**Hand-over after customer visit: remote-control toy robot**

The customer is a toy brand that sells only through its own web shop. They want a small robot with a big head, a dark visor, glowing eyes and the look of a tracked vehicle, for children of six and up. Volume is 100,000 a year. They can pay about 9 US dollars for the robot, packed. The 2.4 GHz handset is bought separately.

What they need:

- Drives forward and back and turns on the spot. Top speed 0.25 to 0.4 m/s, plus a slower setting.
- Plays sounds, and the eyes light in several colours.
- The child can pose the head, at least 25° each way, and the arms, through at least 50°. They stay where they are put. Each hand holds a 5 g accessory.
- Fits a carton space 130 mm wide, 110 mm long and 150 mm high. At most 300 g with cells.
- Runs at 4.5 V on ordinary 1.5 V household cells. About 3 W in play, for one hour per set.
- For smooth indoor floors, including the 1 mm edge of a play mat.

Returns are what hurts them. Parcels get dropped and children are rough, so:

- It survives a 0.75 m fall onto a hard floor, with its cells in.
- A 50 N tug on an ear, or a 0.35 N m twist of the head past its end, breaks nothing.
- Cells put in backwards, a jammed wheel or a lost radio signal do no harm.
- Cells are reached only with a screwdriver, and no screw can get lost. A pin poked into the closed toy must not touch the cell contacts.
- Their returns desk can change a motor or the electronics with a screwdriver, without soldering.

It has to meet the toy safety rules in Europe and the US (EN 71, EN 62115, ASTM F963). The visible surfaces should be glossy and free of marks, because buyers judge it from close-up pictures. How it is built, and by whom, is open.

**Design reasoning**

### What the brief comes down to

I plan for 220 g with cells, but calculate loads for the limit of 300 g, because AA cells bring the toy close to it. That is 2.9 N, or about 1.5 N on each of two driven wheels.

- **Mat edge:** a 22 mm tyre meeting a 1 mm step has a lever of √(11² − 10²) = 4.6 mm, so each wheel needs 1.5 × 4.6 = 6.9 mN m.
- **Accessory:** 5 g at the claw, 44.5 mm from the shoulder, asks for 2.2 mN m of holding torque.
- **Fall:** 0.3 kg × 9.81 × 0.75 m = 2.2 J, on any corner.

### Tracks to look at, wheels to drive on

| Choice | Options | Decision |
|---|---|---|
| Running gear | Rubber tracks; one motor with a swivelling caster; two driven wheels | Two wheels. Tracks add belts that come off and come back as returns. One motor steers only while reversing, so it can't turn on the spot. |
| Motor position | Along the pod; across, reaching into the torso | Across. The pod's upper waist has 12 mm of room, and the motor is 15 mm thick. |
| Gear stages | Two; three | Three. Two stages of 32:9 give 12.6:1 and about 1 m/s, too fast. |
| Cells | Three AA; three AAA | AA. They add about 36 g, 12 mm of width, 6 mm of height, and 4 mm of depth where the main board and the right motor sit, but AAA cells miss the hour of play. |
| Posing | Motors; friction | Friction. Three more geared motors don't fit the price. |
| Closing the head | Screw bosses under the dome; ears that clasp both halves | Ears. Bosses would leave sink marks in the glossy crown. |

Each pod has two dummy drums, 33 mm across and 57 mm apart, with one real wheel between them. The wheels are 93 mm apart. A nub under each drum stands 0.9 mm over the floor and catches the rocking, which stays under 2°. The nubs also protect the axles: in a flat landing the tyre gives 0.9 mm, then the pod takes the blow.

The right pod is the left one turned half round. One set of tools makes both, which serves the price directly.

### From 11,500 rpm to walking pace

The motor is a brushed size 130, a cheap type made for 3 to 4.5 V. Three spur stages of 32:9 give 45:1, so the wheel turns at 256 rpm and the toy runs at 256/60 × π × 0.022 = 0.29 m/s.

At 0.67 mN m from the motor and 73% efficiency, the wheel gets 0.67 × 45 × 0.73 = 22 mN m, three times what the mat edge needs. At the driver's limit of 0.6 A it gets 39 mN m. That is 3.5 N at a tyre carrying 1.5 N, so the tyre slips before the motor stalls.

The gears are module 0.5 acetal. At 39 mN m the last mesh carries 39/8 = 4.9 N on a 1.8 mm face. With a form factor of 0.3 that is 4.9/(1.8 × 0.5 × 0.3) = 18 MPa, against about 30 MPa that acetal bears for a million load cycles.

The axle is 2 mm steel with a 2.8 mm collar, which runs in the gear plate. Output gear and wheel are pressed up to the collar on the bench, so no press force goes through the gear case.

### Joints that stay put

Head and arms turn against O-rings of 1.5 mm cord squeezed to 1.23 mm, or 18%. I estimate 30 mN m at each shoulder. With the same cord and squeeze, the torque grows with the square of the ring's mean diameter, so the neck takes about 30 × (19.5/7.5)² = 200 mN m.

The neck ring carries a lug that runs between two stops in the collar, 30° each way, so the eye leads can't be wound up. A 0.35 N m twist puts 350/13 = 27 N on the lug, about 8 MPa in bending at its root; acetal yields at about 60. The arms stop on the pod below and on the ear above, 62° apart.

### Cells, openings and leads

The three cells stand upright in the back. The door hooks in with two tabs and closes with one waisted M2 screw, which stays captive in the door and runs in a brass insert. Crossed ribs stiffen the door against the cells in a fall. Its lower edge covers the grooves of the contacts, to keep pins away from them.

Lips beside each plus contact hold off the flat end of a reversed cell, and a transistor in the supply blocks reverse current. A resettable 1.5 A fuse limits the rest. The controller cuts a jammed motor after a second, and the motors stop when the signal ends.

Fourteen leads meet the main board in six plugs, no two alike: cells, switch, two motors, speaker and eyes. The eye leads pass through the hollow neck.

### Materials and processes at 100,000 a year

| Pieces | Material | Process | What it asks of the shape |
|---|---|---|---|
| Torso, head, ears, arms, pods, collar, door | ABS | Injection moulding | Walls mostly 1.1 to 1.7 mm, draft, cored bosses |
| Visor | PC, smoked | Injection moulding | Even 1.2 mm wall, polished both sides |
| Gears, wheels, gear plates, neck ring, shoulder pegs | Acetal | Injection moulding | Pinions and wheels gated on their axis, so no weld line crosses the pressed hub |
| Tyres | TPE | Injection moulding | Strips off the core, stretches over the rim's bead |
| Axles | Steel C10C | Cold heading | Collar upset from 2 mm wire, then knurled |
| Cell contacts | Brass, nickel-plated | Stamping | One strip thickness, bent fingers and tags |
| Cell springs | Spring steel | Coiling | |
| Diffusers | PET film | Die cutting | |
| Boards | FR4 | Etched and placed | |

Collar, head bowl and ear keys each need one slide. Motors, speaker, switch, O-rings, gear pins, screws and insert are bought.

### Building it, and opening it again

1. Press gear and wheel onto each axle, with the gear plate between them. Build each pod round its motor and gears.
2. Drop visor and eye unit into the head bowl, lay on the crown, push on the ears and drive two screws from below. Add collar, O-ring and neck ring.
3. Lay the rear torso on its back with the main board in it. Set in pods, shoulder pegs and head, plug in the leads and try the toy.
4. Close the chest, which has no leads, with four screws from behind. Screw on the arms, then fit cells and door.

For repair, the arms come off first, then the chest. A pod unplugs and lifts out whole.

### Where it stands against the brief

| Target | Verdict |
|---|---|
| Drive, spot turn, 0.25 to 0.4 m/s | Met by calculation on fresh cells: 0.29 m/s; slower setting by the motor driver. At 1.2 V a cell it is about 0.29 × 1.2/1.5 = 0.23 m/s, so the motor needs a faster winding. |
| Sounds, coloured eyes | Met: speaker in the collar; red, green and blue lamps per eye. The diffusers, drawn cyan, must be white to pass red. |
| Head 25° each way | Met with the arms lowered: 30°. A raised arm gets in the way of the ear: one of them has to be reshaped, or the customer asked. |
| Arms 50° | Met: 62° with the head straight ahead |
| Poses hold, 5 g accessory | To be tested: about 3 mN m, with the arm's own weight, against an estimated 30 |
| 130 × 110 × 150 mm | Met as drawn: 114 × 96 × 135 with the arms forward. The AA bay can make that 126 × 100 × 141, to be checked on the new drawing. |
| 300 g | To be checked on the new drawing: 220 g planned, a tally of the pieces nearer 250. AA cells make that 286, which leaves 14 g for the larger torso and any thicker arms. |
| 4.5 V, 3 W | 4.5 V met. Driving takes about 3 W; everything on together takes 0.8 A, or 3.6 W. That is over, so the controller has to dim the eyes and turn down the sound while the toy drives. |
| One hour | Missed in non-stop driving: that needs 0.67 Ah, and an alkaline AAA cell gives about 0.5 Ah at that current. Play with pauses is to be tested. The bay must take three AA cells, which give over 1 Ah at that current. That asks for a larger torso. |
| 1 mm mat edge | To be tested. Torque is ample, but a nub has to ride up the edge. A 2 mm edge will stop it. |
| 0.75 m fall | To be tested, once the blow on arms, fins and door is worked out with AA cells |
| 50 N on an ear | Missed by calculation at the fin's tip. A pull straight out at the key puts about 30 MPa in the ear key's plate, and ABS yields near 40. At the fin's tip the lever is 45 mm against the key's 8, over five times the load. Key and clasps must be strengthened, then tested. |
| 0.35 N m on the head | Met by calculation at the neck's stops; to be tested with a raised arm in the ear's way |
| Reversed cells, jam, lost signal | Covered in the circuit; to be tested |
| Cell access, captive screw, pins | Screwdriver access and captive screw met; the pin is to be tested |
| Repair without soldering | Met for pods, main board and eye board, which all plug in |
| Glossy, unmarked surfaces | To be tested on the first mouldings; the crown has no bosses or ribs behind it |
| Toy safety rules | Missed until forearm and shoulder peg are sized for the abuse loads of ASTM F963; the rest is to be tested |
| 9 dollars | Not costed: tools, parts, assembly and packing must be priced before release. Shared pod tools, brushed motors, hand-posed joints and plain spur gears serve it. |

Two more weak spots of my own making stay open. The arms are long levers, and I haven't sized them for a hard sideways wrench at the claw. An arm that snaps can leave a sharp edge in a child's hand, so forearm and shoulder peg have to be worked out for the abuse loads of ASTM F963, and thickened where they fall short. The drive is unsealed, so carpet fluff and sand will get in; it needs a closer shield behind the wheel.

The model that follows still has the AAA bay, and the arms and ear keys as first drawn. Its release waits for all three: the arms because a child could be cut, the keys because a tug could break them, the bay because it sets the size of the torso.

design.py (build123d, millimetres) builds the pieces and their assembly, and ends with product, the parts list, where each made piece names the folder of its shop programs. Its other words: bodies: what moves as one, the first standing still; joins: how the copies of a body hold; joints: a tree, each at 0 in the pose drawn; after: joints that move first; holds_by: the pair that keeps a setting, or hand, or load; stops: copies that meet at the end of a range; couples: gears, screws, belts and cables; rolls: how it runs on the floor; cables: drawn only; order: each copy with the way it comes from, and how far; show: about six seconds of the product at work; along: threaded on before the wire is fixed; yearly: how many are made in a year; spec: the ratings, loads, sizes and flows of such a product; turn: leaves its place by turning; drives: what moves each axis; tools: tool points with their payload. Part 1 of 3:

FILE: design.py
"""A radio-controlled toy robot. It looks toward -y; its left side is +x."""

from bisect import bisect
from functools import cache
from itertools import accumulate
from math import acos, atan2, copysign, cos, degrees, hypot, pi, radians, sin, sqrt, tan

from build123d import *


LEFT_ARM_RAISED = 37

# Mouldings
WALL = 1.5
RIB = 1.0
DRAFT, SLIM_DRAFT = 1, 0.6  # degrees; the slim one on ribs, bores and faces that fit
GAP = 0.1  # between shells
FAR = 150  # the size of a cutter that runs right through
X, Y, Z = Vector(1, 0, 0), Vector(0, 1, 0), Vector(0, 0, 1)
FRONT, REAR = -1, 1

# Seats for tapping screws 2.3
SCREW_D, PILOT, CLEAR, HEAD_BORE, BOSS, TUBE = 2.3, 1.8, 2.5, 4.7, 4.8, 7.1

# Torso. Rows: z, half width, front, back, fullness of the front and of the back
TORSO = [(2, 37.5, -21.5, 30.5, 2.8, 3), (10, 40.5, -29.3, 34.5, 2.7, 3), (17, 42, -33.5, 36.8, 2.5, 2.9), (26, 42.8, -35.9, 38.2, 2.4, 2.8),
         (34, 42.2, -35.8, 37.8, 2.4, 2.7), (42, 40.6, -34.5, 36, 2.5, 2.7), (50, 38.3, -32.2, 33.4, 2.8, 2.8), (57, 35.6, -29.6, 30.6, 3.1, 2.9),
         (62, 32.8, -27.3, 28, 3.2, 3), (65.5, 29.6, -24.8, 25, 3.2, 3), (68, 26.5, -22.2, 22.2, 3.2, 3)]
BELLY, TORSO_TOP = 4.6, 65.5
BAND_STEP, FLANK_STEP = 1.4, 2.6  # how far the band and the flanks lie under the breastplate
# Edges of these steps. Points: x, distance from the seam, z, and the slant of the step from the y axis
BREAST_EDGE = [(8, 21, 0, 35), (9, 29, 10, 45), (10.3, 33, 18, 50), (12.8, 35, 27, 50), (16.3, 34, 36, 48), (20.8, 31, 44, 40),
               (25.5, 27, 50.5, 28), (31, 19, 55.4, 10), (36, 5, 57.6, 2), (42, 0, 59.5, 2)]
BAND_EDGE = [(19, 17, 0, 20), (20.3, 25, 10, 20), (21.6, 29, 19, 20), (23.2, 30, 29, 20), (25, 29, 31.3, 18), (27, 27, 33.4, 15),
             (28.2, 25, 38, 12), (30.8, 20, 45, 8), (33.2, 12, 51, 3), (36, 5, 54, 2), (42, 0, 56.5, 2)]
BACK_EDGE = [(27.5, 24, 0, 8), (27.8, 30, 20, 10), (28, 31, 34, 10), (28.6, 29, 42, 10), (31, 23, 50, 8), (33.4, 13, 55, 3), (36, 5, 57.4, 2), (42, 0, 59.5, 2)]
NOTCH_W, NOTCH_TOP = 12, 17.3
SIDE_X, SIDE_TOP = 31.5, 38.7  # the flat wall that each pod lies against
SKIRT_Z = 35.1  # a level edge that passes over the drums
SKIRT_NOTCH = [(11, 34.8), (9.2, 36.6), (0, 36.7)]  # half of it, over the pod's waist: y, z
UPPER_SCREW, LOWER_SCREW = (31.8, 40.4), (23, 9)  # x, z
FRONT_BOSS, BOSS_LEAD, BOSS_PILOT = 4.6, 7, 6.5  # a stepped core: a wide lead, the pilot, and on to the skin
BOSS_CORED = (18, 19.3)  # its depth in the upper and the lower pair
CHEST_HOLES = [(0, 5, 7.6), (7.8, 3.7, 6.2), (-7.8, 3.7, 6.2)]  # x, bore, ring
CHEST_Z, DIMPLES = 34.4, [(12.4, 35.5), (11, 30.9)]
SLEEVE_END, SLEEVE_WALL = -31.5, 0.9  # each chest hole is a short sleeve
BLANK, BLANK_T, BLANK_STUD = (23.4, 7.8), 1.2, 1  # the plate that shuts the sleeves against pins and wires
PANE, PANE_T = [(11.4, 40.4), (17.1, 40.4), (22.5, 50.1), (16.7, 50.1)], 1.1  # corners: x, z
BIB = [(11.9, 50), (23.4, 65), (28, 67)]  # half of the neckline: x, z

# Collar and neck
COLLAR = (27.4, -22.8, 22.8, 3.2, 3)  # the rim's plan
COLLAR_FOOT, DECK, DECK_TOP, COLLAR_TOP = 61.8, 65, 66.5, 68.4
COLLAR_W, COLLAR_INSET, COLLAR_T = 60.4, WALL + GAP, 1.7
PANEL_SUNK, SLOT_Z, SLOT, SLOT_SUNK = 0.6, (56, 62.3), (14.2, 3), 0.9
SLIT = (10.4, 0.9)  # along the foot of each slot
NECK_R, NECK_FOOT_R = 23.2, 19.8
SPIGOT_D, SPIGOT_END, NECK_SCREW_X = 18, 61.6, 6
NECK_RING_D, NECK_RING_T, NECK_WINDOW = 22, 2, (6, 11)  # the window passes the eyes' plug
NECK_RANGE, LUG_AT, LUG_ANGLE, LUG_R = 30, 90, 24, 14.5
ORING_CORD, ORING_SEAT = 1.5, 1.23  # friction rings of 50 Shore A, squeezed by 18%
SPEAKER_D, SPEAKER_RIM, SPEAKER_AT = 23, 1.6, (0, -19.5, 53.4)

# Battery bay for three IEC R03 (AAA) cells, door and switch
CELL_D, CELL_L, CELL_PITCH, CELL_Y = 10.3, 44.3, 10.8, 21.6
CONTACT_T, CONTACT_W, TAG_W, TAG_L, TAG_PLAY = 0.5, 5, 3, 4.6, 0.1
TAG_KNEE, TAG_BEND_R, TAG_BENT, TAG_EYE = 0.85, 0.5, 60, 1.5  # each tag is bent over behind the floor of the bay
LINK_FROM, CONTACT_TOP = 2, 4  # the link between two plates, measured from the cells' axes
RAMP_W, RAMP_KNEE, RAMP_BENT, RAMP_L = 2.2, 4.6, 20, 2  # a finger that leads the cell's pip onto the plate
GROOVE_W, GROOVE_DEEP = 2.5, 0.8  # the finger dips into a groove that is too narrow for the pip
LIP_APART, LIP_PROUD = 5.4, 0.5  # lips beside each plus plate pass the pip, and hold off the flat end of a reversed cell
SIGN, SIGN_STROKE, SIGN_SUNK, SIGN_FROM_END = 4.5, 1, 0.2, 9  # plus and minus in the floor of the bay
SPRING_D, SPRING_WIRE, SPRING_L = 4, 0.4, 3.5  # it bears inside the 4.3 flat of an R03's minus end
BAY_W, BAY_FLOOR, BAY_Z0, BAY_WALL = 3 * CELL_PITCH, 16.3, 6.9, 1.1
BAY_Z1 = BAY_Z0 + 2 * CONTACT_T + SPRING_L + CELL_L
CELLS = [(CELL_PITCH, True), (0, False), (-CELL_PITCH, True)]  # x, and whether plus is up
DOOR_W, DOOR_TOP, DOOR_T, DOOR_TABS, TAB_W = 36, 63, 1.4, (16, 48), 8
DOOR_GAP = 0.25
DOOR_BOTTOM = BAY_Z0 - GROOVE_DEEP  # the door laps the lower wall of the bay, and shuts the fingers' grooves against pins and wires
DOOR_SCREW, DOOR_SEAT, DOOR_BOSS, DOOR_PLAY = (21.8, 37), 32.4, 6, 1  # x, z; y of the head's seat
DOOR_RIB_Y = CELL_Y + CELL_D / 2 + 0.25  # the door's ribs end just over the cells
BRACE_X, BRACE_FOOT = (-15.7, 15), 12  # two crossed ribs keep the door from twisting: from its tabs to its screw and its free corner
SCOOP_X, SCOOP_D, SCOOP_FLOOR = 24.6, 8, 29.8  # room for a fingernail beside the door's lug
CAPTIVE_D, CAPTIVE_L, CAPTIVE_THREAD, CAPTIVE_WAIST = 2, 8, 3, 1.4  # a waisted M2 screw
DOOR_WEB, WEB_HOLE = 1.2, 1.6  # its thread is wound through this web once, and then holds it in the door
DOOR_FOOT = DOOR_SEAT - DOOR_WEB - CAPTIVE_THREAD
INSERT_D, INSERT_L, INSERT_HOLE = 3, 4, 2.92  # heat-set M2 insert; its knurl, 3.3 across, isn't drawn
SWITCH_AT, SWITCH_HOLES, SWITCH_TRAVEL, KNOB_H = (-23.2, 27.8, 29.5), 15, 3, 8  # SS12F15

# Boards
MAIN_BOARD, BOARD_T = (50, 27), 1
MAIN_AT, MAIN_HOLES, MAIN_RESTS = (0, 8.5, 43.5), [(-14, 3), (14, 3)], [(-16, -11.3), (0, -11.3), (16, -11.3)]  # on the back of the battery bay, facing the chest
# No two sockets are alike. JST XH, PH and ZH: place on the board, pins, pitch
SOCKETS = {"cells": ((20.3, 9.9), 2, 2.5), "left motor": ((20.5, -9.6), 2, 2), "right motor": ((5.8, -9.6), 3, 2), "eyes": ((-4.6, -9.6), 4, 2),
           "speaker": ((-13.6, -10), 2, 1.5), "switch": ((-20.6, -10), 3, 1.5)}
SOCKET_H = 7
AERIAL_PAD, AERIAL_HOLE = (-23, 11.5), 0.7
AERIAL_D, AERIAL_FOOT, AERIAL_BEND, AERIAL_ARM = 0.6, 18, 1.5, 11.6  # 31 of free wire, a quarter wave at 2.4 GHz
EYE_BOARD, EYE_HOLES, EYE_SOCKET = (46, 17), [(-6.3, 4.5), (6.3, 4.5)], ((0, -4.5), 4, 2)

# Head. Rows as for the torso
HEAD_MID = -6  # y of the head's widest line
BOWL = [(70.2, 24.8, -26.6, 23.6, 2.4, 2.2), (71.6, 27.5, -30, 24.8, 2.6, 2.2), (74, 31, -33.3, 26.6, 2.8, 2.3), (78, 34.4, -36.4, 29.1, 3, 2.4),
        (85, 37.1, -38.8, 32.2, 3.1, 2.5), (94, 38.2, -39.8, 34.2, 3.2, 2.6), (107, 38.7, -40.3, 35.2, 3.2, 2.6)]
CROWN = (98, 38.4, -39.6, 34.6, 3.1, 2.6)  # the row that the dome rises from
CROWN_TOP, CROWN_T, CROWN_FULL = 129.5, 1.1, (2.5, 1.9, 2.2)  # fullness of its profile at the sides, front and back
SEAM_Z, SEAM_R, SEAM_TILT = 103.4, 210, 1.2  # the seam arches from ear to ear and rises to the front
BRIM, BRIM_T = (98, 38.8, -41.3, 35.3, 3.2, 2.6), 1.0
WINDOW = [(0, 73.6), (10.7, 74), (18.8, 75.1), (26, 77.6), (31.2, 81.4), (34, 87), (34.8, 94), (33.4, 101), (30.5, 108)]  # half of it: x, z
WINDOW_Y, WINDOW_BEVEL = -27.5, 0.45
VISOR_T, VISOR_FOOT, VISOR_BACK, VISOR_TAB = 1.2, 71.85, -21.55, 8
CHIN_LUG, CHEEK_LUG = (5.1, 76.6), (30.5, 84.5, 93.2)  # lugs of the baffle behind the visor: half width and top; x, foot and top
BAFFLE_Y, BAFFLE_T, EYE_STANDOFF = -21.5, 1.1, 5.3  # room for the screws, and for the socket's pins, which stand 2.4 out of the eye board
HORN_FOOT = 98.3  # the baffle's upper corners lie in notches of the bowl's rim, under the crown
EYE_X, EYE_Z, EYE_D, EYE_FRONT, EYE_SLANT = 18, 90, 11.2, -33, 15
DIFFUSER_D, DIFFUSER_T = 12.8, 0.3

# Ears
EAR_X, EAR_Y, EAR_Z, EAR_R, EAR_WALL = 39, -4.2, 97.5, 19.4, 1.3
EAR_PAD, EAR_PAD_Z, EAR_STUD_Z = (35.2, 38.95), (88, 101), 107  # the ear's ribs stand on a pad of the bowl, its stud on the crown
# The ears go on from the sides and shut the head: notches in their ribs clasp tabs of bowl and crown, and a screw from below holds each ear's key.
EAR_RIBS = 6  # their pitch
CLASP_Y, CLASP_Z, CLASP_W, CLASP_T, CLASP_END, CLASP_PIN = 2 * EAR_RIBS, 99.6, 5, 1.6, 43.4, (41, 1.5)  # the pin: x, diameter
HEAD_SCREW, HEAD_JOINT = (15.5, EAR_Y), 92.6  # x, y; z where tube and key meet
KEY_W, KEY_H, KEY_BACK, KEY_PLATE = 6.4, 6.2, 42.5, 17.4
EAR_POST_Z = HEAD_JOINT + KEY_H / 2
FIN = [(-32, 104), (-24.6, 123.6), (2.2, 136.2), (-1.2, 104)]  # corners, and the middle of the arched edge: y, z
FIN_T, FIN_GAP, FIN_BEND_Z, FIN_BEND_R = 7.4, 0.03, 117.5, 45
FIN_SCREW, FIN_PIN, FIN_JOINT, FIN_SCREW_D = (-17.4, 121.1), (-26.3, 110.5), 37.7, 1.4
FIN_HEM_Z, FIN_HEM_R = 87, 26.6  # the arc in which the fin's cover ends, close to the crown

# Arms, about the shoulder axis: y, z
SHOULDER_Z, SHOULDER_X, SHOULDER_D, SHOULDER_WALL = 50, 39.2, 16.6, 2.5
ARM_X, ARM_T, ARM_R = 45.8, 6.6, 8.7
ELBOW, ELBOW_R, WRIST, WRIST_R, CLAW, CLAW_R = (-24.3, -7.9), 5.1, (-41, -5), 3.8, (-44.3, -4.5), (5, 7.6)
TONGUE_END, ARM_CORED = -11, (-18.3, -8.2)  # the tongue that carries the elbow into the cover, and the hollow in it
FOREARM_T, FOREARM_CORED = 5.4, (-36.8, -29.8)
PEG_D, PEG_FLATS, PEG_FLANGE, FLANGE_T, PEG_END, ARM_SEAT = 6, 4.6, 10, 3, 44.5, 47.1
FLANGE_X = SHOULDER_X - SHOULDER_WALL - ORING_SEAT
BACKING_X, BACKING_T, BACKING_APART, BACKING_PLAY = 29, 0.95, 5, 0.35  # ribs behind the peg's flange, which take the push of arm and screw
ARM_DOWN, ARM_UP = 5.5, 57  # from the lowered pose to the pod and to the ear

# Pods, drawn on the left; the right one is the same, turned half round
POD_X, POD_MOUTH, POD_CREST, POD_FACE = 31.6, 32.3, 44.8, 57
DRUM_Y, DRUM_Z, DRUM_R, DRUM_BORE, DRUM_FLOOR = 28.5, 18.7, 16.5, 14.9, 53.5
WAIST = [(24, 4.2), (24, 33.2), (12.1, 33.2), (9, 36.3)]  # half of it: y, z
WAIST_BORE = [(24, 5.6), (24, 31.8), (11.6, 31.8), (8.5, 34.9)]
UPPER_X, PANEL_X, HUB_Z, BOLT = 46.5, 52.6, 23.2, (7.1, 32.3)
NUB_Y, NUB_CLEAR = 29.5, 0.9
CAP_D, CAP_POST, CAP_FLAT = 15.2, 5, 2

# Drive. Three stages of 9 to 32 teeth
MODULE, PINION_TEETH, WHEEL_TEETH, SHIFT, BACKLASH = 0.5, 9, 32, 0.35, 0.06
PINION_TIP, WHEEL_TIP, TIP_CLEAR, ROOT_RELIEF = 2.9, 8.4, 0.12, 0.025  # long teeth, which stay in mesh when the pins' play parts them
CENTRES = MODULE * (PINION_TEETH + WHEEL_TEETH) / 2
STAGE = WHEEL_TEETH / PINION_TEETH
TYRE_D, TYRE_STRETCH, RIM_D, WHEEL_W, WHEEL_X = 22, 0.02, 17, 5.5, 43.9
AXLE = (0, TYRE_D / 2)
TRAIN_ANGLES = (20.5, 110, 201.5)  # from each axis to the next: axle, second gear, first gear, motor
_, GEAR_2, GEAR_1, MOTOR = accumulate(TRAIN_ANGLES, lambda p, a: (p[0] + CENTRES * cos(radians(a)), p[1] + CENTRES * sin(radians(a))), initial=AXLE)
GEAR_X, GEAR_W, GEAR_L, GEAR_STEP, END_PLAY = 34.2, 1.8, 4.4, 2.3, 0.15
GATE_WELL, GATE_SUNK = (3.2, 5.9), 0.7  # the web of each wheel is sunk on the side of its gate
PINION_X, SHAFT_L, HUB_END = 33.6, 5.5, 0.9  # the pinion's bore is blind, and stops on the end of the motor's shaft
PIN_D, PIN_L, PIN_X, PIN_BOSS, PLAY = 1.5, 10, 32.5, 3.2, 0.15
PLATE_X, PLATE_T, PLATE_POSTS = 41.9, 1.6, [(-14.5, 12), (20, 22)]
AXLE_D, AXLE_X, AXLE_L, PRESS = 2, PIN_X + 0.05, 16.3, 0.03  # 1.5% of strain in the hubs; the knurls carry the torque
JOURNAL_D, JOURNAL = 2.8, (PLATE_X - END_PLAY, WHEEL_X - 0.2)  # the axle's collar runs in the gear plate, and gear and wheel are pressed up to it
WELL_R, GUARD_R, GUARD_BORE = 11.5, 9.8, 17.3
MOTOR_D, MOTOR_FLATS, MOTOR_L, MOTOR_BACK, MOTOR_BOSS = 20, 15, 25, 2, 6  # size 130
MOTOR_TAG = (3.5, 6.6)
STRAP_SCREW, STRAP_END, PLINTH_X = 13.9, 17, 29.7
PLINTH = [(0, 9), (-10.5, 8.7), (-20.7, 2.5), (14, 2.5), (4, 8.85)]  # upper half: y, height over the motor's axis


# ---------------------------------------------------------------- plain features

def box(x0, x1, y0, y1, z0, z1):
    (x0, x1), (y0, y1), (z0, z1) = sorted((x0, x1)), sorted((y0, y1)), sorted((z0, z1))
    return Solid.make_box(x1 - x0, y1 - y0, z1 - z0, Plane((x0, y0, z0)))


def peg(at, way, d, length, draft=SLIM_DRAFT):
    """A boss or a hole, d across at its start, which narrows by the draft; a negative draft widens it."""
    if not draft:
        return Solid.make_cylinder(d / 2, length, Plane(at, z_dir=way))
    return Solid.make_cone(d / 2, d / 2 - length * tan(radians(draft)), length, Plane(at, z_dir=way))


def pilot(at, way, depth, d=PILOT):
    """The cored hole for a tapping screw, with its lead-in."""
    return turned(at, way, [(0, 0), (d / 2 + 0.25, 0), (d / 2, 0.3), (d / 2 - depth * tan(radians(SLIM_DRAFT)), depth), (0, depth)])


def turned(at, way, profile):
    """A solid of revolution from corners (radius, height); a corner of four numbers is reached on an arc through the last two."""
    plane = Plane(at, z_dir=way)
    spot = lambda r, h: plane.from_local_coords((r, 0, h))
    edges = [Edge.make_three_point_arc(spot(*a[:2]), spot(*b[2:]), spot(*b[:2])) if len(b) > 2 else Edge.make_line(spot(*a[:2]), spot(*b))
             for a, b in zip(profile, [*profile[1:], profile[0]])]
    return Solid.revolve(Face(Wire(edges)), 360, Axis(at, way))


def spherical(r, rim, centre):
    """The corner of a turned profile that ends a spherical dome or dish on the axis; r and rim are where it starts."""
    rise = centre - rim
    ball = (r * r + rise * rise) / (2 * rise)
    return 0, centre, r / 2, centre - ball + copysign(sqrt(ball * ball - r * r / 4), rise)


def block(plane, u0, u1, v0, v1, length, draft=SLIM_DRAFT):
    """A rib or pocket on a rectangle of the plane, which narrows by the draft over its length."""
    (u0, u1), (v0, v1), d = sorted((u0, u1)), sorted((v0, v1)), abs(length) * tan(radians(draft))
    return Solid.make_loft([plane * Wire.make_polygon([(u0 + k, v0 + k, h), (u1 - k, v0 + k, h), (u1 - k, v1 - k, h), (u0 + k, v1 - k, h)])
                            for h, k in ((0, 0), (length, d))], ruled=True)


def at_x(x):
    return Plane.YZ.offset(x)


def at_y(y):
    """The plane of x and z at y. It looks forward."""
    return Plane.XZ.offset(-y)


def at_z(z):
    return Plane.XY.offset(z)


def whole(half):
    """A symmetric outline from the corners of one half."""
    return [*half, *((-u, v) for u, v in reversed(half) if u)]


def pair(solid):
    return [solid, solid.mirror(Plane.YZ)]


# ---------------------------------------------------------------- sculpted bodies

def plan(z, half, front, back, n_front, n_back, mid=0.0, lean=0.0):
    """A level outline of two half superellipses, which lean in from their widest line at y = mid."""
    edges = []
    for deep, power in ((front - mid, n_front), (back - mid, n_back)):
        turns = [k * pi / 400 for k in range(401)]
        rise = [abs(sin(t)) ** (2 / power) if 0 < k < 400 else 0 for k, t in enumerate(turns)]
        fine = [Vector((half - lean * abs(deep) * r) * copysign(abs(cos(t)) ** (2 / power), cos(t)), mid + deep * r, z) for t, r in zip(turns, rise)]
        run = [0, *accumulate((b - a).length for a, b in zip(fine, fine[1:]))]
        spots = [(bisect(run, s := run[-1] * k / 12) - 1, s) for k in range(1, 12)]
        points = [fine[0], *(fine[i] + (fine[i + 1] - fine[i]) * ((s - run[i]) / (run[i + 1] - run[i])) for i, s in spots), fine[-1]]
        ways = [Vector(-lean * abs(deep), way * deep, 0).normalized() * (run[-1] / 12) for way in (1, -1)]
        edges.append(Edge.make_spline(points, ways, parameters=list(range(13)), scale=False))
    return Wire(edges)


def even(rows, count=16):
    """Rows at even steps, on curves that pass through the given ones and never overshoot them."""
    steps = [hypot(b[0] - a[0], max(abs(v - u) for u, v in zip(a[1:4], b[1:4]))) for a, b in zip(rows, rows[1:])]
    rates = [[(v - u) / h for u, v in zip(a, b)] for a, b, h in zip(rows, rows[1:], steps)]
    slopes = [rates[0], *([2 * p * q / (p + q) if p * q > 0 else 0 for p, q in zip(a, b)] for a, b in zip(rates, rates[1:])), rates[-1]]
    out = []
    for i in range(count):
        s, k = i * sum(steps) / (count - 1), 0
        while k < len(steps) - 1 and s > steps[k]:
            s, k = s - steps[k], k + 1
        t, h = s / steps[k], steps[k]
        out.append([(1 + 2 * t) * (1 - t) ** 2 * a + t * (1 - t) ** 2 * h * p + t * t * (3 - 2 * t) * b + t * t * (t - 1) * h * q
                    for a, b, p, q in zip(rows[k], rows[k + 1], slopes[k], slopes[k + 1])])
    return out


def hull(rows, inset, mid=0.0, lean=0.0):
    """A smooth solid through the rows, inset under their surface."""
    rows, wires = even(rows), []
    for k, row in enumerate(rows):
        a, b = rows[max(k - 1, 0)], rows[min(k + 1, len(rows) - 1)]
        half, front, back = (row[i] - way * inset * hypot(1, (b[i] - a[i]) / (b[0] - a[0])) for i, way in ((1, 1), (2, -1), (3, 1)))
        wires.append(plan(row[0], half, front, back, *row[4:], mid, lean))
    return Solid.make_loft(wires)


@cache
def torso_hull(inset):
    return hull(TORSO, inset, lean=tan(radians(1.5)))


@cache
def bowl_hull(inset):
    return hull(BOWL, inset, HEAD_MID)


@cache
def dome(inset):
    """The crown's dome, inset under its surface."""
    z, half, front, back, n_front, n_back = CROWN
    wires = []
    for k in range(16):
        turn = radians(k * 5.7)
        rise = sin(turn)
        side, fore, aft = ((1 - rise ** n) ** (1 / n) * (1 - 0.02 * rise) for n in CROWN_FULL)
        full = [2 + (n - 2) * cos(turn) for n in (n_front, n_back)]
        wires.append(plan(z + (CROWN_TOP - inset - z) * rise, (half - inset) * side, HEAD_MID + (front + inset - HEAD_MID) * fore,
                          HEAD_MID + (back - inset - HEAD_MID) * aft, *full, HEAD_MID))
    return Solid.make_loft(wires)


def under_seam(lift=0.0):
    """All that lies under the head's seam."""
    axis = Plane((0, 0, SEAM_Z - SEAM_R), z_dir=(0, cos(radians(SEAM_TILT)), sin(radians(-SEAM_TILT))), x_dir=X)
    return Solid.make_cylinder(SEAM_R + lift, FAR, axis.offset(-FAR / 2))


def outboard(edge, side, shift):
    """All that lies outboard of a step's edge, on the left of the front or rear torso."""
    wires = []
    for depth in (-1, 42):
        points = [Vector(x - shift - tan(radians(slant)) * (depth - at), side * depth, z + shift * z / TORSO_TOP) for x, at, z, slant in edge]
        steps = [0, *accumulate(hypot(b[0] - a[0], b[2] - a[2]) for a, b in zip(edge, edge[1:]))]
        corners = [points[-1], Vector(70, side * depth, points[-1].Z), Vector(70, side * depth, 0), points[0]]
        wires.append(Wire([Edge.make_spline(points, parameters=steps), *(Edge.make_line(p, q) for p, q in zip(corners, corners[1:]))]))
    return Solid.make_loft(wires, ruled=True)


def from_seam(side, x0, x1, z0, z1, past=0.0):
    """A drafted block from the torso's seam to the front or the rear."""
    return block(at_y(-side * past), x0, x1, z0, z1, -side * 45)


# ---------------------------------------------------------------- torso

@cache
def torso_form(side, inset):
    """The front or rear half of the torso with its steps and shoulders, inset under the skin. Inset forms reach past the seam."""
    past = 0.5 if inset else 0
    with BuildPart() as form:
        add(torso_hull(inset))
        add(from_seam(side, -60, 60, BELLY + inset, 80, past), mode=Mode.INTERSECT)
        for edge, depth in [(BREAST_EDGE, BAND_STEP), (BAND_EDGE, FLANK_STEP)] if side == FRONT else [(BACK_EDGE, FLANK_STEP)]:
            add(pair(outboard(edge, side, inset) - torso_hull(inset + depth)), mode=Mode.SUBTRACT)
        if side == FRONT:
            with BuildPart(mode=Mode.SUBTRACT):  # the notch at the foot of the breastplate
                with BuildSketch(at_y(-15)):
                    with Locations((0, NOTCH_TOP + inset - 1.5)):
                        RectangleRounded(NOTCH_W - 2 + 2 * inset, 30, 4.4 + inset, align=(Align.CENTER, Align.MAX))
                extrude(amount=25, taper=-5)
                add(torso_hull(inset + BAND_STEP + 0.2), mode=Mode.SUBTRACT)
        reach = SHOULDER_X - (inset + SHOULDER_WALL - WALL if inset else 0)
        r, blend = SHOULDER_D / 2 - inset, 0.3 if inset else 1.2
        bulge = blend * (1 - sqrt(0.5))
        shoulders = turned((0, 0, SHOULDER_Z), X, [(0, -reach), (r - blend, -reach), (r, blend - reach, r - bulge, bulge - reach), (r, reach - blend),
                                                   (r - blend, reach, r - bulge, reach - bulge), (0, reach)])
        add(shoulders & from_seam(side, -reach, reach, 0, 80, past))
    return form.part


def pod_bay(side):
    """The room for the left pod, outside the side wall and under the skirt."""
    with BuildPart() as bay:
        add(block(at_y(-side), SIDE_X - 2, 60, 0, SKIRT_Z, -side * 45, -SLIM_DRAFT))
        add(from_seam(side, -SIDE_X, SIDE_X, -10, 80) + box(-SIDE_X, SIDE_X, 0, -2 * side, -10, 80), mode=Mode.SUBTRACT)
    return bay.part


def plinth_outline(x, grow=0.0):
    with BuildSketch(at_x(x)) as outline:
        upper = [(y, MOTOR[1] + h) for y, h in PLINTH]
        lower = [(y, MOTOR[1] - h) for y, h in PLINTH]
        Polygon(*upper[3:], *upper[:3], *lower[2::-1], *lower[:2:-1], align=None)
        if grow:
            offset(amount=grow, kind=Kind.INTERSECTION)
    return outline.sketch


def collar_rim(grow=0.0, top=COLLAR_TOP):
    """The upright rim of the collar, with its bevel."""
    half, front, back, *full = COLLAR
    levels = [(TORSO_TOP - 2.5, 0.1), (top - 1, -0.1), (top, -1)]
    return Solid.make_loft([plan(z, half + grow + k, front - grow - k, back + grow + k, *full) for z, k in levels], ruled=True)


def seam_openings():
    """What the two halves of the torso close round: the plinths and waists of the pods, the shoulder pegs and the collar."""
    with BuildPart() as slot:
        extrude(plinth_outline(SIDE_X - 2.5, GAP), amount=3.5, dir=X)
    with BuildPart() as notch:
        with BuildSketch(at_x(SIDE_X + 1.5)):
            Polygon(*whole(SKIRT_NOTCH), align=None)
        extrude(amount=12, dir=X)
    return [slot.part, slot.part.rotate(Axis.Z, 180), *pair(notch.part), peg((-45, 0, SHOULDER_Z), X, PEG_D + 0.25, 90, 0), collar_rim(GAP, 72)]


def peg_backing(side):
    """Two level ribs in the left shoulder, notched for the flange of its peg."""
    levels = [SHOULDER_Z + s * BACKING_APART / 2 for s in (1, -1)]
    notch = block(at_y(side * (PEG_FLANGE / 2 + GAP)), FLANGE_X - FLANGE_T - BACKING_PLAY, 45, 40, 60, side * 6, -2)
    return [block(at_y(0), BACKING_X, 40, z - BACKING_T / 2, z + BACKING_T / 2, -side * 30, -SLIM_DRAFT) - notch for z in levels]


def torso_shell(side, inside):
    """A half of the torso, hollowed round the bosses and ribs inside it."""
    with BuildPart() as shell:
        add(torso_form(side, 0))
        add(box(-60, 60, -60, 60, TORSO_TOP, 80), mode=Mode.SUBTRACT)
        with BuildPart(mode=Mode.SUBTRACT):
            add(torso_form(side, WALL))
            for solid in inside:
                add(solid, mode=Mode.SUBTRACT)
            add(pair(block(at_y(0), SIDE_X - WALL, SIDE_X + GAP, 0, SIDE_TOP, -side * 45, -SLIM_DRAFT)), mode=Mode.SUBTRACT)
            shelf = block(at_y(0), COLLAR[0], 40, COLLAR_FOOT - 1.2, COLLAR_FOOT - 0.2, -side * 30, -SLIM_DRAFT)  # carries the collar
            add(pair(shelf), mode=Mode.SUBTRACT)
            add([rib for left in peg_backing(side) for rib in pair(left)], mode=Mode.SUBTRACT)
        add(pair(pod_bay(side)), mode=Mode.SUBTRACT)
        add(seam_openings(), mode=Mode.SUBTRACT)
    return shell.part


def neckline(y, grow=0.0):
    with BuildSketch(at_y(y)) as outline:
        Polygon(*whole([*BIB, (BIB[-1][0], 72)]), align=None)
        fillet(outline.vertices().group_by(Axis.Y)[0], 5)
        fillet(outline.vertices().filter_by(lambda v: abs(v.Y - BIB[1][1]) < 0.01), 4)
        if grow:
            offset(amount=grow)
    return outline.sketch


def pane_prism(grow):
    """The outline of the left chest pane, drawn through the breastplate."""
    with BuildPart() as prism:
        with BuildSketch(at_y(-24)) as outline:
            Polygon(*PANE, align=None)
            offset(amount=grow, kind=Kind.INTERSECTION)
            fillet(outline.vertices(), 0.4)
        extrude(amount=16)
    return prism.part


def skin_at(x, z, side):
    """Where the breastplate or the back lies, at x and z."""
    return max((point for point, _ in torso_hull(0).find_intersection_points(Axis((x, 0, z), Y))), key=lambda p: p.Y * side)


def main_place():
    return Plane(MAIN_AT, x_dir=X, z_dir=-Y)


def torso_screws():
    return [(s * x, 0, z) for x, z in (UPPER_SCREW, LOWER_SCREW) for s in (1, -1)]


def chest_bores(grow):
    """The three chest holes, grown into their sleeves."""
    return [peg((x, SLEEVE_END, CHEST_Z), -Y, bore - 0.2 + 2 * grow, 6, -1.5) for x, bore, _ in CHEST_HOLES]


def make_front_torso():
    screws = torso_screws()
    inside = [peg(at, -Y, FRONT_BOSS, 30, -SLIM_DRAFT) for at in screws]
    inside += chest_bores(SLEEVE_WALL)
    inside += pair(block(at_y(0), LOWER_SCREW[0] - 1.6, LOWER_SCREW[0] + 1.6, 0, LOWER_SCREW[1], 30, -SLIM_DRAFT))
    inside += pair(pane_prism(1) - torso_hull(PANE_T + 1.1))
    with BuildPart() as torso:
        add(torso_shell(FRONT, inside))
        extrude(neckline(-12, -0.8), amount=25, taper=-3, mode=Mode.SUBTRACT)
        add(pair(pane_prism(0) - torso_hull(PANE_T)), mode=Mode.SUBTRACT)
        add(pair(pane_prism(0.45) - torso_hull(0.4)), mode=Mode.SUBTRACT)  # the sunk frame round each pane
        with BuildPart(mode=Mode.SUBTRACT):  # the rings round the chest holes
            with BuildSketch(at_y(-30)):
                for x, _, ring in CHEST_HOLES:
                    with Locations((x, CHEST_Z)):
                        Circle(ring / 2 + 0.15)
                        Circle(ring / 2 - 0.3, mode=Mode.SUBTRACT)
            extrude(amount=10)
            add(torso_hull(0.35), mode=Mode.SUBTRACT)
        add(chest_bores(0), mode=Mode.SUBTRACT)
        with Locations([skin_at(s * x, z, FRONT) - Y for x, z in DIMPLES for s in (1, -1)]):
            Sphere(1.6, mode=Mode.SUBTRACT)
        for k, at in enumerate(screws):
            add(peg(at, -Y, CLEAR + 0.1, BOSS_LEAD), mode=Mode.SUBTRACT)
            add(pilot(Vector(at) - Y * BOSS_LEAD, -Y, BOSS_PILOT), mode=Mode.SUBTRACT)
            add(peg(Vector(at) - Y * (BOSS_LEAD + BOSS_PILOT), -Y, PILOT - 0.2, BOSS_CORED[k // 2] - BOSS_LEAD - BOSS_PILOT), mode=Mode.SUBTRACT)
    return torso.part


def make_chest_blank():
    """Along z from the ends of the sleeves. Its studs enter the outer two."""
    with BuildPart() as blank:
        with BuildSketch():
            SlotOverall(*BLANK)
        extrude(amount=-BLANK_T)
        add([peg((x, 0, 0), Z, bore - 0.3, BLANK_STUD, 12) for x, bore, _ in CHEST_HOLES if x])
    return blank.part


def make_left_pane():
    low, high = PANE[0][1], PANE[2][1]
    with BuildPart() as pane:
        add(pane_prism(-0.25))
        add(torso_hull(-0.2), mode=Mode.INTERSECT)
        add(torso_hull(PANE_T - 0.02), mode=Mode.SUBTRACT)
        add(box(0, 30, -40, -20, (low + high) / 2 - 0.3, (low + high) / 2 + 0.3) - torso_hull(0.1), mode=Mode.SUBTRACT)
    return pane.part


def make_right_pane():
    with BuildPart() as pane:
        add(mirror(make_left_pane(), Plane.YZ, mode=Mode.PRIVATE))
    return pane.part


def door_prism(grow):
    """The outline of the battery door with its lug, drawn through the back."""
    with BuildPart() as prism:
        with BuildSketch(at_y(18)) as outline:
            with Locations((0, DOOR_BOTTOM - grow)):
                Rectangle(DOOR_W + 2 * grow, DOOR_TOP - DOOR_BOTTOM + 2 * grow, align=(Align.CENTER, Align.MIN))
            fillet(outline.vertices().group_by(Axis.Y)[-1], 3 + grow)
            with Locations((DOOR_SCREW[0] - 2, DOOR_SCREW[1])):
                SlotCenterToCenter(4, DOOR_BOSS + 2 + 2 * grow)
        extrude(amount=-24)
    return prism.part


def bay_block(grow):
    """The battery bay, grown into its walls."""
    return block(at_y(BAY_FLOOR - grow), -BAY_W / 2 - grow, BAY_W / 2 + grow, BAY_Z0 - grow, BAY_Z1 + grow, -26, -SLIM_DRAFT)


def switch_pocket(grow):
    x, y, z = SWITCH_AT
    return block(at_y(y + BAY_WALL - grow), x - 2.7 - grow, x + 2.7 + grow, z - 4 - grow, z + 4 + grow, -10, -2)


def door_socket(grow):
    """The seat of the door's boss, and the scoop beside it, grown into their walls."""
    x, z = DOOR_SCREW
    return [peg((x, DOOR_FOOT - grow, z), Y, DOOR_BOSS + DOOR_PLAY + 2 * grow, 10, -DRAFT), peg((SCOOP_X, SCOOP_FLOOR - grow, z), Y, SCOOP_D + 2 * grow, 8, -2)]


def tab_band(z, x0, x1, grow=0.0):
    """A band for one of the door's tabs, from x0 to x1 toward the robot's right."""
    return box(-x0, -x1, 22, 42, z - TAB_W / 2 - grow, z + TAB_W / 2 + grow)


def tag_slots():
    """The slots for the contacts' tags in the floor of the bay."""
    half, high = (TAG_W + TAG_PLAY) / 2, CONTACT_T + TAG_PLAY
    return [box(k * CELL_PITCH - half, k * CELL_PITCH + half, BAY_FLOOR - BAY_WALL, BAY_FLOOR, z, z + high) for k in (-1, 0, 1) for z in (BAY_Z0, BAY_Z1 - high)]


def cell_ends():
    """The place of each cell's end on the wall of the bay, as a contact lies there, and whether it is a plus end."""
    return [(Plane((x, CELL_Y, z), x_dir=way * X, z_dir=way * Z), plus) for x, up in CELLS for z, way, plus in ((BAY_Z0, 1, not up), (BAY_Z1, -1, up))]


def ramp_groove(grow):
    """The groove for a contact's finger, in the contact's coordinates."""
    return block(at_y(CONTACT_TOP - grow), -GROOVE_W / 2 - grow, GROOVE_W / 2 + grow, -GROOVE_DEEP - grow, 0.3, -12, -SLIM_DRAFT)


def polarity_lips():
    """The two lips beside a plus plate, in the contact's coordinates. Their tops are ramps."""
    high, middle = CONTACT_T + LIP_PROUD, (LIP_APART + RIB) / 2
    levels = [(BAY_FLOOR - CELL_Y, RIB / 2 + 0.07, high + 0.07), (0, RIB / 2, high), (LINK_FROM - 0.2, RIB / 2 - 0.02, 0.2)]  # y, half thickness, height
    return pair(Solid.make_loft([Wire.make_polygon([(middle - t, y, -0.4), (middle + t, y, -0.4), (middle + t, y, h), (middle - t, y, h)]) for y, t, h in levels], ruled=True))


def polarity_sign(plus):
    """The sign in the floor of the bay near a cell's end, in the contact's coordinates."""
    with BuildPart() as sign:
        with BuildSketch(at_y(BAY_FLOOR - CELL_Y)):
            with Locations((0, SIGN_FROM_END)):
                Rectangle(SIGN, SIGN_STROKE)
                if plus:
                    Rectangle(SIGN_STROKE, SIGN)
        extrude(amount=SIGN_SUNK)
    return sign.part


def make_rear_torso():
    screws = torso_screws()
    door_x, door_z = DOOR_SCREW
    switch_x, switch_y, switch_z = SWITCH_AT
    switch_screws = [(switch_x, switch_y, switch_z + s * SWITCH_HOLES / 2) for s in (1, -1)]
    edge = DOOR_W / 2 + DOOR_GAP
    ledge = door_prism(DOOR_GAP + 1.2).cut(*(tab_band(z, edge, 25, 0.3) for z in DOOR_TABS)) - torso_hull(DOOR_T + BAY_WALL)
    insert_at = Vector(door_x, DOOR_FOOT, door_z)
    posts, rests = ([main_place().from_local_coords(at) for at in places] for places in (MAIN_HOLES, MAIN_RESTS))
    standoff = BAY_FLOOR - BAY_WALL - MAIN_AT[1]
    inside = [ledge, bay_block(BAY_WALL), switch_pocket(BAY_WALL), *door_socket(BAY_WALL), peg(insert_at - Y * (INSERT_L + 2), Y, 2 * INSERT_D, INSERT_L + 1, -SLIM_DRAFT)]
    inside += [end * ramp_groove(RIB) for end, _ in cell_ends() if end.z_dir.Z < 0]
    inside += [peg(at, Y, TUBE, 36, -SLIM_DRAFT) for at in screws] + [peg(at, Y, BOSS, 9, -SLIM_DRAFT) for at in switch_screws]
    with BuildPart() as torso:
        add(torso_shell(REAR, inside))
        add(door_prism(DOOR_GAP) - torso_hull(DOOR_T), mode=Mode.SUBTRACT)
        add([tab_band(z, 15, edge, 0.3) - torso_hull(DOOR_T + 2) for z in DOOR_TABS], mode=Mode.SUBTRACT)
        add(bay_block(0), mode=Mode.SUBTRACT)
        add([block(at_y(BAY_FLOOR), s * CELL_PITCH / 2 - RIB / 2, s * CELL_PITCH / 2 + RIB / 2, BAY_Z0 + 6, BAY_Z1 - 6, -2.4) for s in (1, -1)])
        add(tag_slots(), mode=Mode.SUBTRACT)
        add([end * cut for end, plus in cell_ends() for cut in (ramp_groove(0), polarity_sign(plus))], mode=Mode.SUBTRACT)
        add([end * lip for end, plus in cell_ends() if plus for lip in polarity_lips()])
        # the seat of the door's boss, and the blind hole in which the insert stands on a shoulder
        for pocket in door_socket(0):
            add(pocket, mode=Mode.SUBTRACT)
        r = INSERT_HOLE / 2
        add(turned(insert_at, -Y, [(0, 0), (r + 0.2, 0), (r, 0.3), (r, INSERT_L), (1.1, INSERT_L), (1.05, INSERT_L + 1), (0, INSERT_L + 1)]), mode=Mode.SUBTRACT)
        # the posts and rests of the main board
        add([peg(at, Y, BOSS, standoff, -SLIM_DRAFT) for at in posts] + [peg(at, Y, 2, standoff, -SLIM_DRAFT) for at in rests])
        add([pilot(at, Y, standoff) for at in posts], mode=Mode.SUBTRACT)
        # the slide switch
        add(switch_pocket(0), mode=Mode.SUBTRACT)
        with BuildSketch(at_y(switch_y)):
            with Locations((switch_x, switch_z)):
                Rectangle(3.8, 4 + SWITCH_TRAVEL)
        extrude(amount=-BAY_WALL, mode=Mode.SUBTRACT)
        add([pilot(at, Y, 5.1, 1.55) for at in switch_screws], mode=Mode.SUBTRACT)
        # the tubes for the four screws; the upper two take the bosses of the front half
        for x, _, z in screws:
            add(peg((x, WALL, z), Y, HEAD_BORE, 36, -SLIM_DRAFT), mode=Mode.SUBTRACT)
            add(peg((x, 0, z), Y, CLEAR, WALL, 0), mode=Mode.SUBTRACT)
        for at in screws[:2]:
            socket = turned(at, -Y, [(FRONT_BOSS / 2 + 0.05, 0), (TUBE / 2, 0), (TUBE / 2, 1.2), (FRONT_BOSS / 2 + 0.4, 1.2)])
            add(socket & box(-45, 45, -2, 0, SIDE_TOP + 0.3, 50))
    return torso.part


def door_braces():
    """The crossed ribs inside the door, cut off square beside the walls of the bay."""
    braces, (right, left) = [], BRACE_X
    for tab, end in zip(DOOR_TABS, (DOOR_SCREW[1], BRACE_FOOT)):
        start, run = Vector(right, DOOR_RIB_Y, tab), Vector(left - right, 0, end - tab)
        rib = block(Plane(start, x_dir=run, z_dir=Y), -2 * RIB, run.length + 2 * RIB, -RIB / 2, RIB / 2, 14, -SLIM_DRAFT)
        braces.append(rib & block(at_y(DOOR_RIB_Y), right, left, BAY_Z0, BAY_Z1, -14, -SLIM_DRAFT))
    return braces


def make_battery_door():
    door_x, door_z = DOOR_SCREW
    edge = DOOR_W / 2
    with BuildPart() as door:
        add(door_prism(0) & torso_hull(0))
        with BuildPart(mode=Mode.SUBTRACT):
            add(torso_hull(DOOR_T - GAP))
            add(peg((door_x, DOOR_FOOT, door_z), Y, DOOR_BOSS, 9, -DRAFT), mode=Mode.SUBTRACT)
            for z in (BAY_Z0 + 14, BAY_Z1 - 14):  # ribs that keep the cells down
                add(block(at_y(DOOR_RIB_Y), -12.5, 12.5, z - RIB / 2, z + RIB / 2, -14, -SLIM_DRAFT), mode=Mode.SUBTRACT)
            for brace in door_braces():
                add(brace, mode=Mode.SUBTRACT)
            for z in DOOR_TABS:
                add(tab_band(z, 15.5, edge) - torso_hull(DOOR_T + 1.4), mode=Mode.SUBTRACT)
        for z in DOOR_TABS:
            add((tab_band(z, 16.5, edge + 1.7, -0.1) & torso_hull(WALL + GAP)) - torso_hull(DOOR_T + 1.3))
        add(peg((door_x, DOOR_SEAT, door_z), Y, 4.3, 6, -DRAFT), mode=Mode.SUBTRACT)
        add(pilot((door_x, DOOR_SEAT, door_z), -Y, DOOR_WEB, WEB_HOLE), mode=Mode.SUBTRACT)
        add(peg((door_x, DOOR_FOOT, door_z), Y, CAPTIVE_D + 0.4, CAPTIVE_THREAD, DRAFT), mode=Mode.SUBTRACT)  # the loosened thread hides here
    return door.part


def fold(knee, way, angle):
    """A bend across a contact at y = knee, of what lies beyond it toward way: up (1, at the tags) or down (-1, at the fingers).
    Gives its axis, the length that it takes up, and the move of the bent ends from the blank."""
    centre = Vector(0, knee, CONTACT_T + TAG_BEND_R if way > 0 else -TAG_BEND_R)
    allowance = radians(angle) * (TAG_BEND_R + CONTACT_T / 2)
    return Axis(centre, -X), allowance, Pos(centre) * Rot(-angle, 0, 0) * Pos(-centre) * Pos(0, way * allowance, 0)


TAG_FOLD, RAMP_FOLD = (BAY_FLOOR - CELL_Y - TAG_KNEE, 1, TAG_BENT), (RAMP_KNEE, -1, RAMP_BENT)


def contact_outline(cells):
    """The blank of a contact over so many cells: for each a plate with a finger and a solder tag with clipped corners. The cells' axes lie on y = 0."""
    root, tip = BAY_FLOOR - CELL_Y, RAMP_KNEE + fold(*RAMP_FOLD)[1] + RAMP_L
    with BuildSketch() as outline:
        with GridLocations(CELL_PITCH, 0, cells, 1):
            Polygon(*whole([(TAG_W / 2 - 0.4, root - TAG_L), (TAG_W / 2, root + 0.8 - TAG_L), (TAG_W / 2, root), (CONTACT_W / 2, root),
                            (CONTACT_W / 2, CONTACT_TOP), (RAMP_W / 2, CONTACT_TOP), (RAMP_W / 2, tip)]), align=None)
        if cells > 1:
            with Locations((0, LINK_FROM)):
                Rectangle((cells - 1) * CELL_PITCH, CONTACT_TOP - LINK_FROM, align=(Align.CENTER, Align.MIN))
        fillet(outline.vertices().filter_by(lambda v: v.Y > root - 0.01), 0.3)
        with Locations((0, root - TAG_L + TAG_EYE)):
            with GridLocations(CELL_PITCH, 0, cells, 1):
                Circle(0.4, mode=Mode.SUBTRACT)
    return outline.sketch


def bent_contact(cells, folds=(RAMP_FOLD, TAG_FOLD)):
    with BuildPart() as contact:
        extrude(contact_outline(cells), amount=CONTACT_T)
        for knee, way, angle in folds:
            axis, allowance, bent = fold(knee, way, angle)
            ends = contact.part & box(-20, 20, knee - way * allowance, -way * 20, -5, 5)
            add(box(-20, 20, knee, -way * 20, -5, 5), mode=Mode.SUBTRACT)
            revolve(contact.faces().filter_by(lambda face: abs(face.center().Y - knee) < 0.001), axis, angle)
            add([bent * end for end in ends.solids()])
    return contact.part


def make_end_contact():
    return bent_contact(1)


def make_bridge_contact():
    return bent_contact(2)


def make_cell_spring():
    with BuildPart() as spring:
        with BuildSketch():
            Circle(SPRING_D / 2)
            Circle(SPRING_D / 2 - SPRING_WIRE, mode=Mode.SUBTRACT)
        extrude(amount=SPRING_L)
    return spring.part

# ---------------------------------------------------------------- collar and neck

def under_collar():
    """All that lies under the collar's lower edge: its foot, the bib in front and a gap for the door's ledge behind."""
    with BuildPart() as under:
        add(box(-70, 70, -70, 70, 20, COLLAR_FOOT))
        add(block(at_z(COLLAR_FOOT), -21, 21, 16, 70, DOOR_TOP + 1.8 - COLLAR_FOOT, 5))
        extrude(neckline(-14, 1.3), amount=60, mode=Mode.SUBTRACT)
    return under.part


def grille_slots():
    """Two blind slots, each with a slit for the sound along its foot."""
    floor = COLLAR_INSET + PANEL_SUNK + SLOT_SUNK
    with BuildPart() as slots:
        with BuildSketch(at_y(-20.5)):
            with Locations([(0, z) for z in SLOT_Z]):
                SlotOverall(SLOT[0] - 0.4, SLOT[1] - 0.4)
        extrude(amount=12, taper=-3)
        add(torso_hull(floor), mode=Mode.SUBTRACT)
        feet = [z - SLOT[1] / 2 + 0.3 for z in SLOT_Z]
        add([block(at_y(-20.5), -SLIT[0] / 2, SLIT[0] / 2, z, z + SLIT[1], 12, -SLIM_DRAFT) - torso_hull(floor + RIB + 0.3) for z in feet])
    return slots.part


def sector(r0, r1, start, end, z0, z1):
    """A piece of a ring about the neck's axis, between two angles."""
    profile = Face(Wire.make_polygon([(r0, 0, z0), (r1, 0, z0), (r1, 0, z1), (r0, 0, z1)]))
    return Solid.revolve(profile.rotate(Axis.Z, start), end - start, Axis.Z)


def make_collar():
    _, speaker_y, speaker_z = SPEAKER_AT
    sleeve_end, stop = SPIGOT_END + ORING_SEAT, NECK_RANGE + LUG_ANGLE / 2
    with BuildPart() as collar:
        add(torso_hull(COLLAR_INSET) & box(-COLLAR_W / 2, COLLAR_W / 2, -45, 45, 45, TORSO_TOP + 0.4))
        add(collar_rim())
        with BuildPart(mode=Mode.SUBTRACT):
            add(torso_hull(COLLAR_INSET + COLLAR_T) & box(-45, 45, -45, 45, 40, DECK))
            add(pair(block(at_z(speaker_z - 2), SPEAKER_D / 2 + 0.15, SPEAKER_D / 2 + 0.15 + RIB, -32, speaker_y + 1, 15, -SLIM_DRAFT)), mode=Mode.SUBTRACT)
            behind_slots = block(at_z(speaker_z - 1), -SLOT[0] / 2 - 1.3, SLOT[0] / 2 + 1.3, -35, speaker_y - 0.8, 14, -SLIM_DRAFT)
            add(behind_slots - torso_hull(COLLAR_INSET + PANEL_SUNK + SLOT_SUNK + RIB), mode=Mode.SUBTRACT)
        add(under_collar(), mode=Mode.SUBTRACT)
        # two grooved posts take the speaker's rim
        post = block(at_z(DECK + 0.2), SPEAKER_D / 2 - 1.4, SPEAKER_D / 2 + 1.4, speaker_y - 1.2, speaker_y + SPEAKER_RIM + 1.2, speaker_z - 2.2 - DECK)
        add(pair(post))
        add(block(at_z(DECK), -SPEAKER_D / 2 - 0.02, SPEAKER_D / 2 + 0.02, speaker_y, speaker_y + SPEAKER_RIM, -15, -SLIM_DRAFT), mode=Mode.SUBTRACT)
        # the sleeve and the dish that the neck turns in, and its two stops
        add(peg((0, 0, DECK_TOP), -Z, NECK_RING_D, DECK_TOP - sleeve_end))
        add(turned((0, 0, 0), Z, [(0, 60), (SPIGOT_D / 2 + 0.08, 60), (SPIGOT_D / 2 + 0.15, DECK_TOP - 0.4), (SPIGOT_D / 2 + 0.5, DECK_TOP),
                                  (NECK_FOOT_R + 0.4, DECK_TOP), (NECK_R + 0.6, 69.4), (0, 69.4)]), mode=Mode.SUBTRACT)
        for s in (1, -1):
            for inner, outer, length in ((0.4, 4, 1.6), (0.6, 2.4, 8)):  # the face of a stop, and the gusset behind it
                add(block(at_z(DECK), NECK_RING_D / 2 + inner, NECK_RING_D / 2 + outer, 0, s * length, SPIGOT_END - NECK_RING_T - DECK).rotate(Axis.Z, LUG_AT + s * stop))
        add([peg(at, Z, HEAD_BORE + 0.6, DECK_TOP - DECK, 0) for at in head_screws(DECK)], mode=Mode.SUBTRACT)  # the driver's way to the head's screws
        with BuildPart(mode=Mode.SUBTRACT):  # the sunk grille
            with BuildSketch(at_y(-17)) as panel:
                Polygon(*whole([(9.7, 52), (10.3, 70)]), align=None)
                fillet(panel.vertices().group_by(Axis.Y)[0], 3)
            extrude(amount=18)
            add(torso_hull(COLLAR_INSET + PANEL_SUNK), mode=Mode.SUBTRACT)
            add(box(-20, 20, -40, 0, 67.5, 71), mode=Mode.SUBTRACT)
            add(block(at_z(DECK_TOP + 0.3), -10.1, 10.1, -30, -15, 3, -2))
        add(grille_slots(), mode=Mode.SUBTRACT)
    return collar.part


def make_neck_ring():
    with BuildPart() as ring:
        with BuildSketch():
            Circle(NECK_RING_D / 2)
            RectangleRounded(*NECK_WINDOW, 1.5, mode=Mode.SUBTRACT)
            with GridLocations(2 * NECK_SCREW_X, 0, 2, 1):
                Circle(CLEAR / 2, mode=Mode.SUBTRACT)
        extrude(amount=-NECK_RING_T)
        add(sector(NECK_RING_D / 2 - 1, LUG_R, LUG_AT - LUG_ANGLE / 2, LUG_AT + LUG_ANGLE / 2, -NECK_RING_T, 0))
        bore = SPIGOT_D / 2 - WALL - GAP
        add([sector(bore - RIB, bore, a - 35, a + 35, 0, 1.2) for a in (90, 270)])  # pilots in the spigot
    return ring.part


# ---------------------------------------------------------------- head

def window():
    """The visor's opening with its bevel, drawn through the face."""
    wires, half_w, mid_z = [], max(x for x, _ in WINDOW), EYE_Z
    for y in (BAFFLE_Y - 0.5, -43):
        grow = WINDOW_BEVEL * (WINDOW_Y - y)
        half = [Vector(x * (1 + grow / half_w), y, mid_z + (z - mid_z) * (1 + 0.6 * grow / (mid_z - WINDOW[0][1]))) for x, z in WINDOW]
        points = [Vector(-p.X, y, p.Z) for p in half[:0:-1]] + half
        wires.append(Wire([Edge.make_spline(points, parameters=list(range(len(points)))), Edge.make_line(points[-1], points[0])]))
    return Solid.make_loft(wires, ruled=True)


def rim_notches():
    """The notches in the bowl's rim, for the keys of the ears and the horns of the baffle."""
    key = block(at_z(HEAD_JOINT - GAP), EAR_PAD[0] - 1, 42, EAR_Y - KEY_W / 2 - GAP, EAR_Y + KEY_W / 2 + GAP, 12, -DRAFT)
    horn = block(at_z(HORN_FOOT - GAP), EAR_PAD[0] - 1, 42, BAFFLE_Y - GAP, BAFFLE_Y + BAFFLE_T + GAP, 6, -3)
    return pair(key) + pair(horn)


def clasp_tabs(way):
    """The four tabs of the crown (1) or of the bowl (-1) that the ears clasp, bevelled at their tips."""
    face, back = CLASP_Z, CLASP_Z + way * CLASP_T
    with BuildPart() as tabs:
        for s in (1, -1):
            with BuildSketch(at_y(EAR_Y + s * CLASP_Y)):
                Polygon((EAR_PAD[0], face), (CLASP_END, face), (CLASP_END, back - way * 0.5), (CLASP_END - 0.9, back), (EAR_PAD[0], back), align=None)
            extrude(amount=CLASP_W / 2, both=True)
        mirror(about=Plane.YZ)
    return tabs.part


def clasp_pins():
    return [(s * CLASP_PIN[0], EAR_Y + k * CLASP_Y, CLASP_Z) for s in (1, -1) for k in (1, -1)]


def head_screws(z):
    return [(s * HEAD_SCREW[0], HEAD_SCREW[1], z) for s in (1, -1)]


def neck_form(inset):
    foot, rim = DECK_TOP + 0.02 + inset, BOWL[0][0] + inset + 0.3
    return turned((0, 0, 0), Z, [(0, foot), (NECK_FOOT_R - 0.4 * inset, foot), (NECK_R - 0.1 - inset, 69.4 + 0.5 * inset), (NECK_R - inset, rim), (0, rim)])


def make_head_bowl():
    floor, behind = BOWL[0][0] + WALL, BAFFLE_Y + BAFFLE_T + GAP
    neck_screws = [(s * NECK_SCREW_X, 0, SPIGOT_END) for s in (1, -1)]
    with BuildPart() as bowl:
        add(bowl_hull(0))
        add(pair(block(at_z(EAR_PAD_Z[1]), EAR_PAD[0], EAR_PAD[1], EAR_Y - 9, EAR_Y + 9, EAR_PAD_Z[0] - EAR_PAD_Z[1])))
        add(under_seam(), mode=Mode.INTERSECT)
        add(clasp_tabs(-1))
        add(neck_form(0))
        add(peg((0, 0, DECK_TOP + 0.5), -Z, SPIGOT_D, DECK_TOP + 0.5 - SPIGOT_END))
        with BuildPart(mode=Mode.SUBTRACT):
            add(bowl_hull(WALL) & box(-45, 45, -45, 45, floor, 106))
            add(neck_form(WALL))
            add(peg((0, 0, SPIGOT_END), Z, SPIGOT_D - 2 * WALL, 8, -SLIM_DRAFT))
            web = block(at_z(HEAD_JOINT - 2 * GAP), HEAD_SCREW[0], 42, EAR_Y - RIB / 2, EAR_Y + RIB / 2, -27, -SLIM_DRAFT)  # ties each screw tube to the wall
            add(pair(web), mode=Mode.SUBTRACT)
            add(pair(block(at_z(HORN_FOOT - 1), 32.5, 42, behind, behind + 1.2, -24, -SLIM_DRAFT)), mode=Mode.SUBTRACT)  # behind the baffle
            add(pair(block(at_z(floor + 3), 13, 17, behind, behind + 1.2, -6, -SLIM_DRAFT)), mode=Mode.SUBTRACT)
            add([peg(at, Z, BOSS, 8.6) for at in neck_screws], mode=Mode.SUBTRACT)
        add(window(), mode=Mode.SUBTRACT)
        add(rim_notches(), mode=Mode.SUBTRACT)
        add([peg(at, -Z, CLASP_PIN[1] + 0.15, CLASP_T, 0) for at in clasp_pins()], mode=Mode.SUBTRACT)
        for at in head_screws(HEAD_JOINT):
            length = HEAD_JOINT - DECK_TOP - 1
            add(turned(at, -Z, [(0, 0), (TUBE / 2 - 0.6, 0), (TUBE / 2, 0.4), (TUBE / 2 + length * tan(radians(SLIM_DRAFT)), length), (0, length)]))
        add([peg(at, -Z, HEAD_BORE, HEAD_JOINT - DECK, -SLIM_DRAFT) for at in head_screws(HEAD_JOINT - WALL)], mode=Mode.SUBTRACT)
        add([peg(at, -Z, CLEAR, WALL, 0) for at in head_screws(HEAD_JOINT)], mode=Mode.SUBTRACT)
        add([pilot(at, Z, 7.4) for at in neck_screws], mode=Mode.SUBTRACT)
    return bowl.part


def visor_tab(grow):
    return box(-VISOR_TAB / 2 - grow, VISOR_TAB / 2 + grow, -39.6 - 10 * grow, -37.4 + 10 * grow, SEAM_Z - 0.4 - grow, SEAM_Z + 1.4)


def make_head_crown():
    """Nothing stands behind its polished dome."""
    with BuildPart() as crown:
        extrude(Face(plan(*BRIM, HEAD_MID)), amount=10, dir=Z)
        add(under_seam(BRIM_T), mode=Mode.INTERSECT)
        add([dome(0), clasp_tabs(1)])
        add(dome(CROWN_T), mode=Mode.SUBTRACT)
        add(under_seam() & box(-EAR_X, EAR_X, -50, 50, 90, 110), mode=Mode.SUBTRACT)
        add(visor_tab(0))
        add([peg(at, -Z, CLASP_PIN[1], CLASP_T - 0.3, 10) for at in clasp_pins()])
    return crown.part


def visor_form(inset, back=VISOR_BACK):
    """The visor as a solid, inset under its face and over its floor."""
    return bowl_hull(WALL + GAP + inset) & block(at_y(back), -45, 45, VISOR_FOOT + inset, 106, 24)


def make_visor():
    with BuildPart() as visor:
        add(visor_form(0))
        add(visor_form(VISOR_T), mode=Mode.SUBTRACT)
        add(under_seam(-GAP), mode=Mode.INTERSECT)
        add(visor_tab(0.15), mode=Mode.SUBTRACT)
    return visor.part


def eye_mouth(side):
    """The slanted plane in which a light tube ends."""
    return Plane((side * EYE_X, EYE_FRONT, EYE_Z), x_dir=Z, z_dir=(side * sin(radians(EYE_SLANT)), -cos(radians(EYE_SLANT)), 0))


def eye_place():
    return Plane((0, BAFFLE_Y + BAFFLE_T + EYE_STANDOFF + BOARD_T, EYE_Z), x_dir=X, z_dir=-Y)
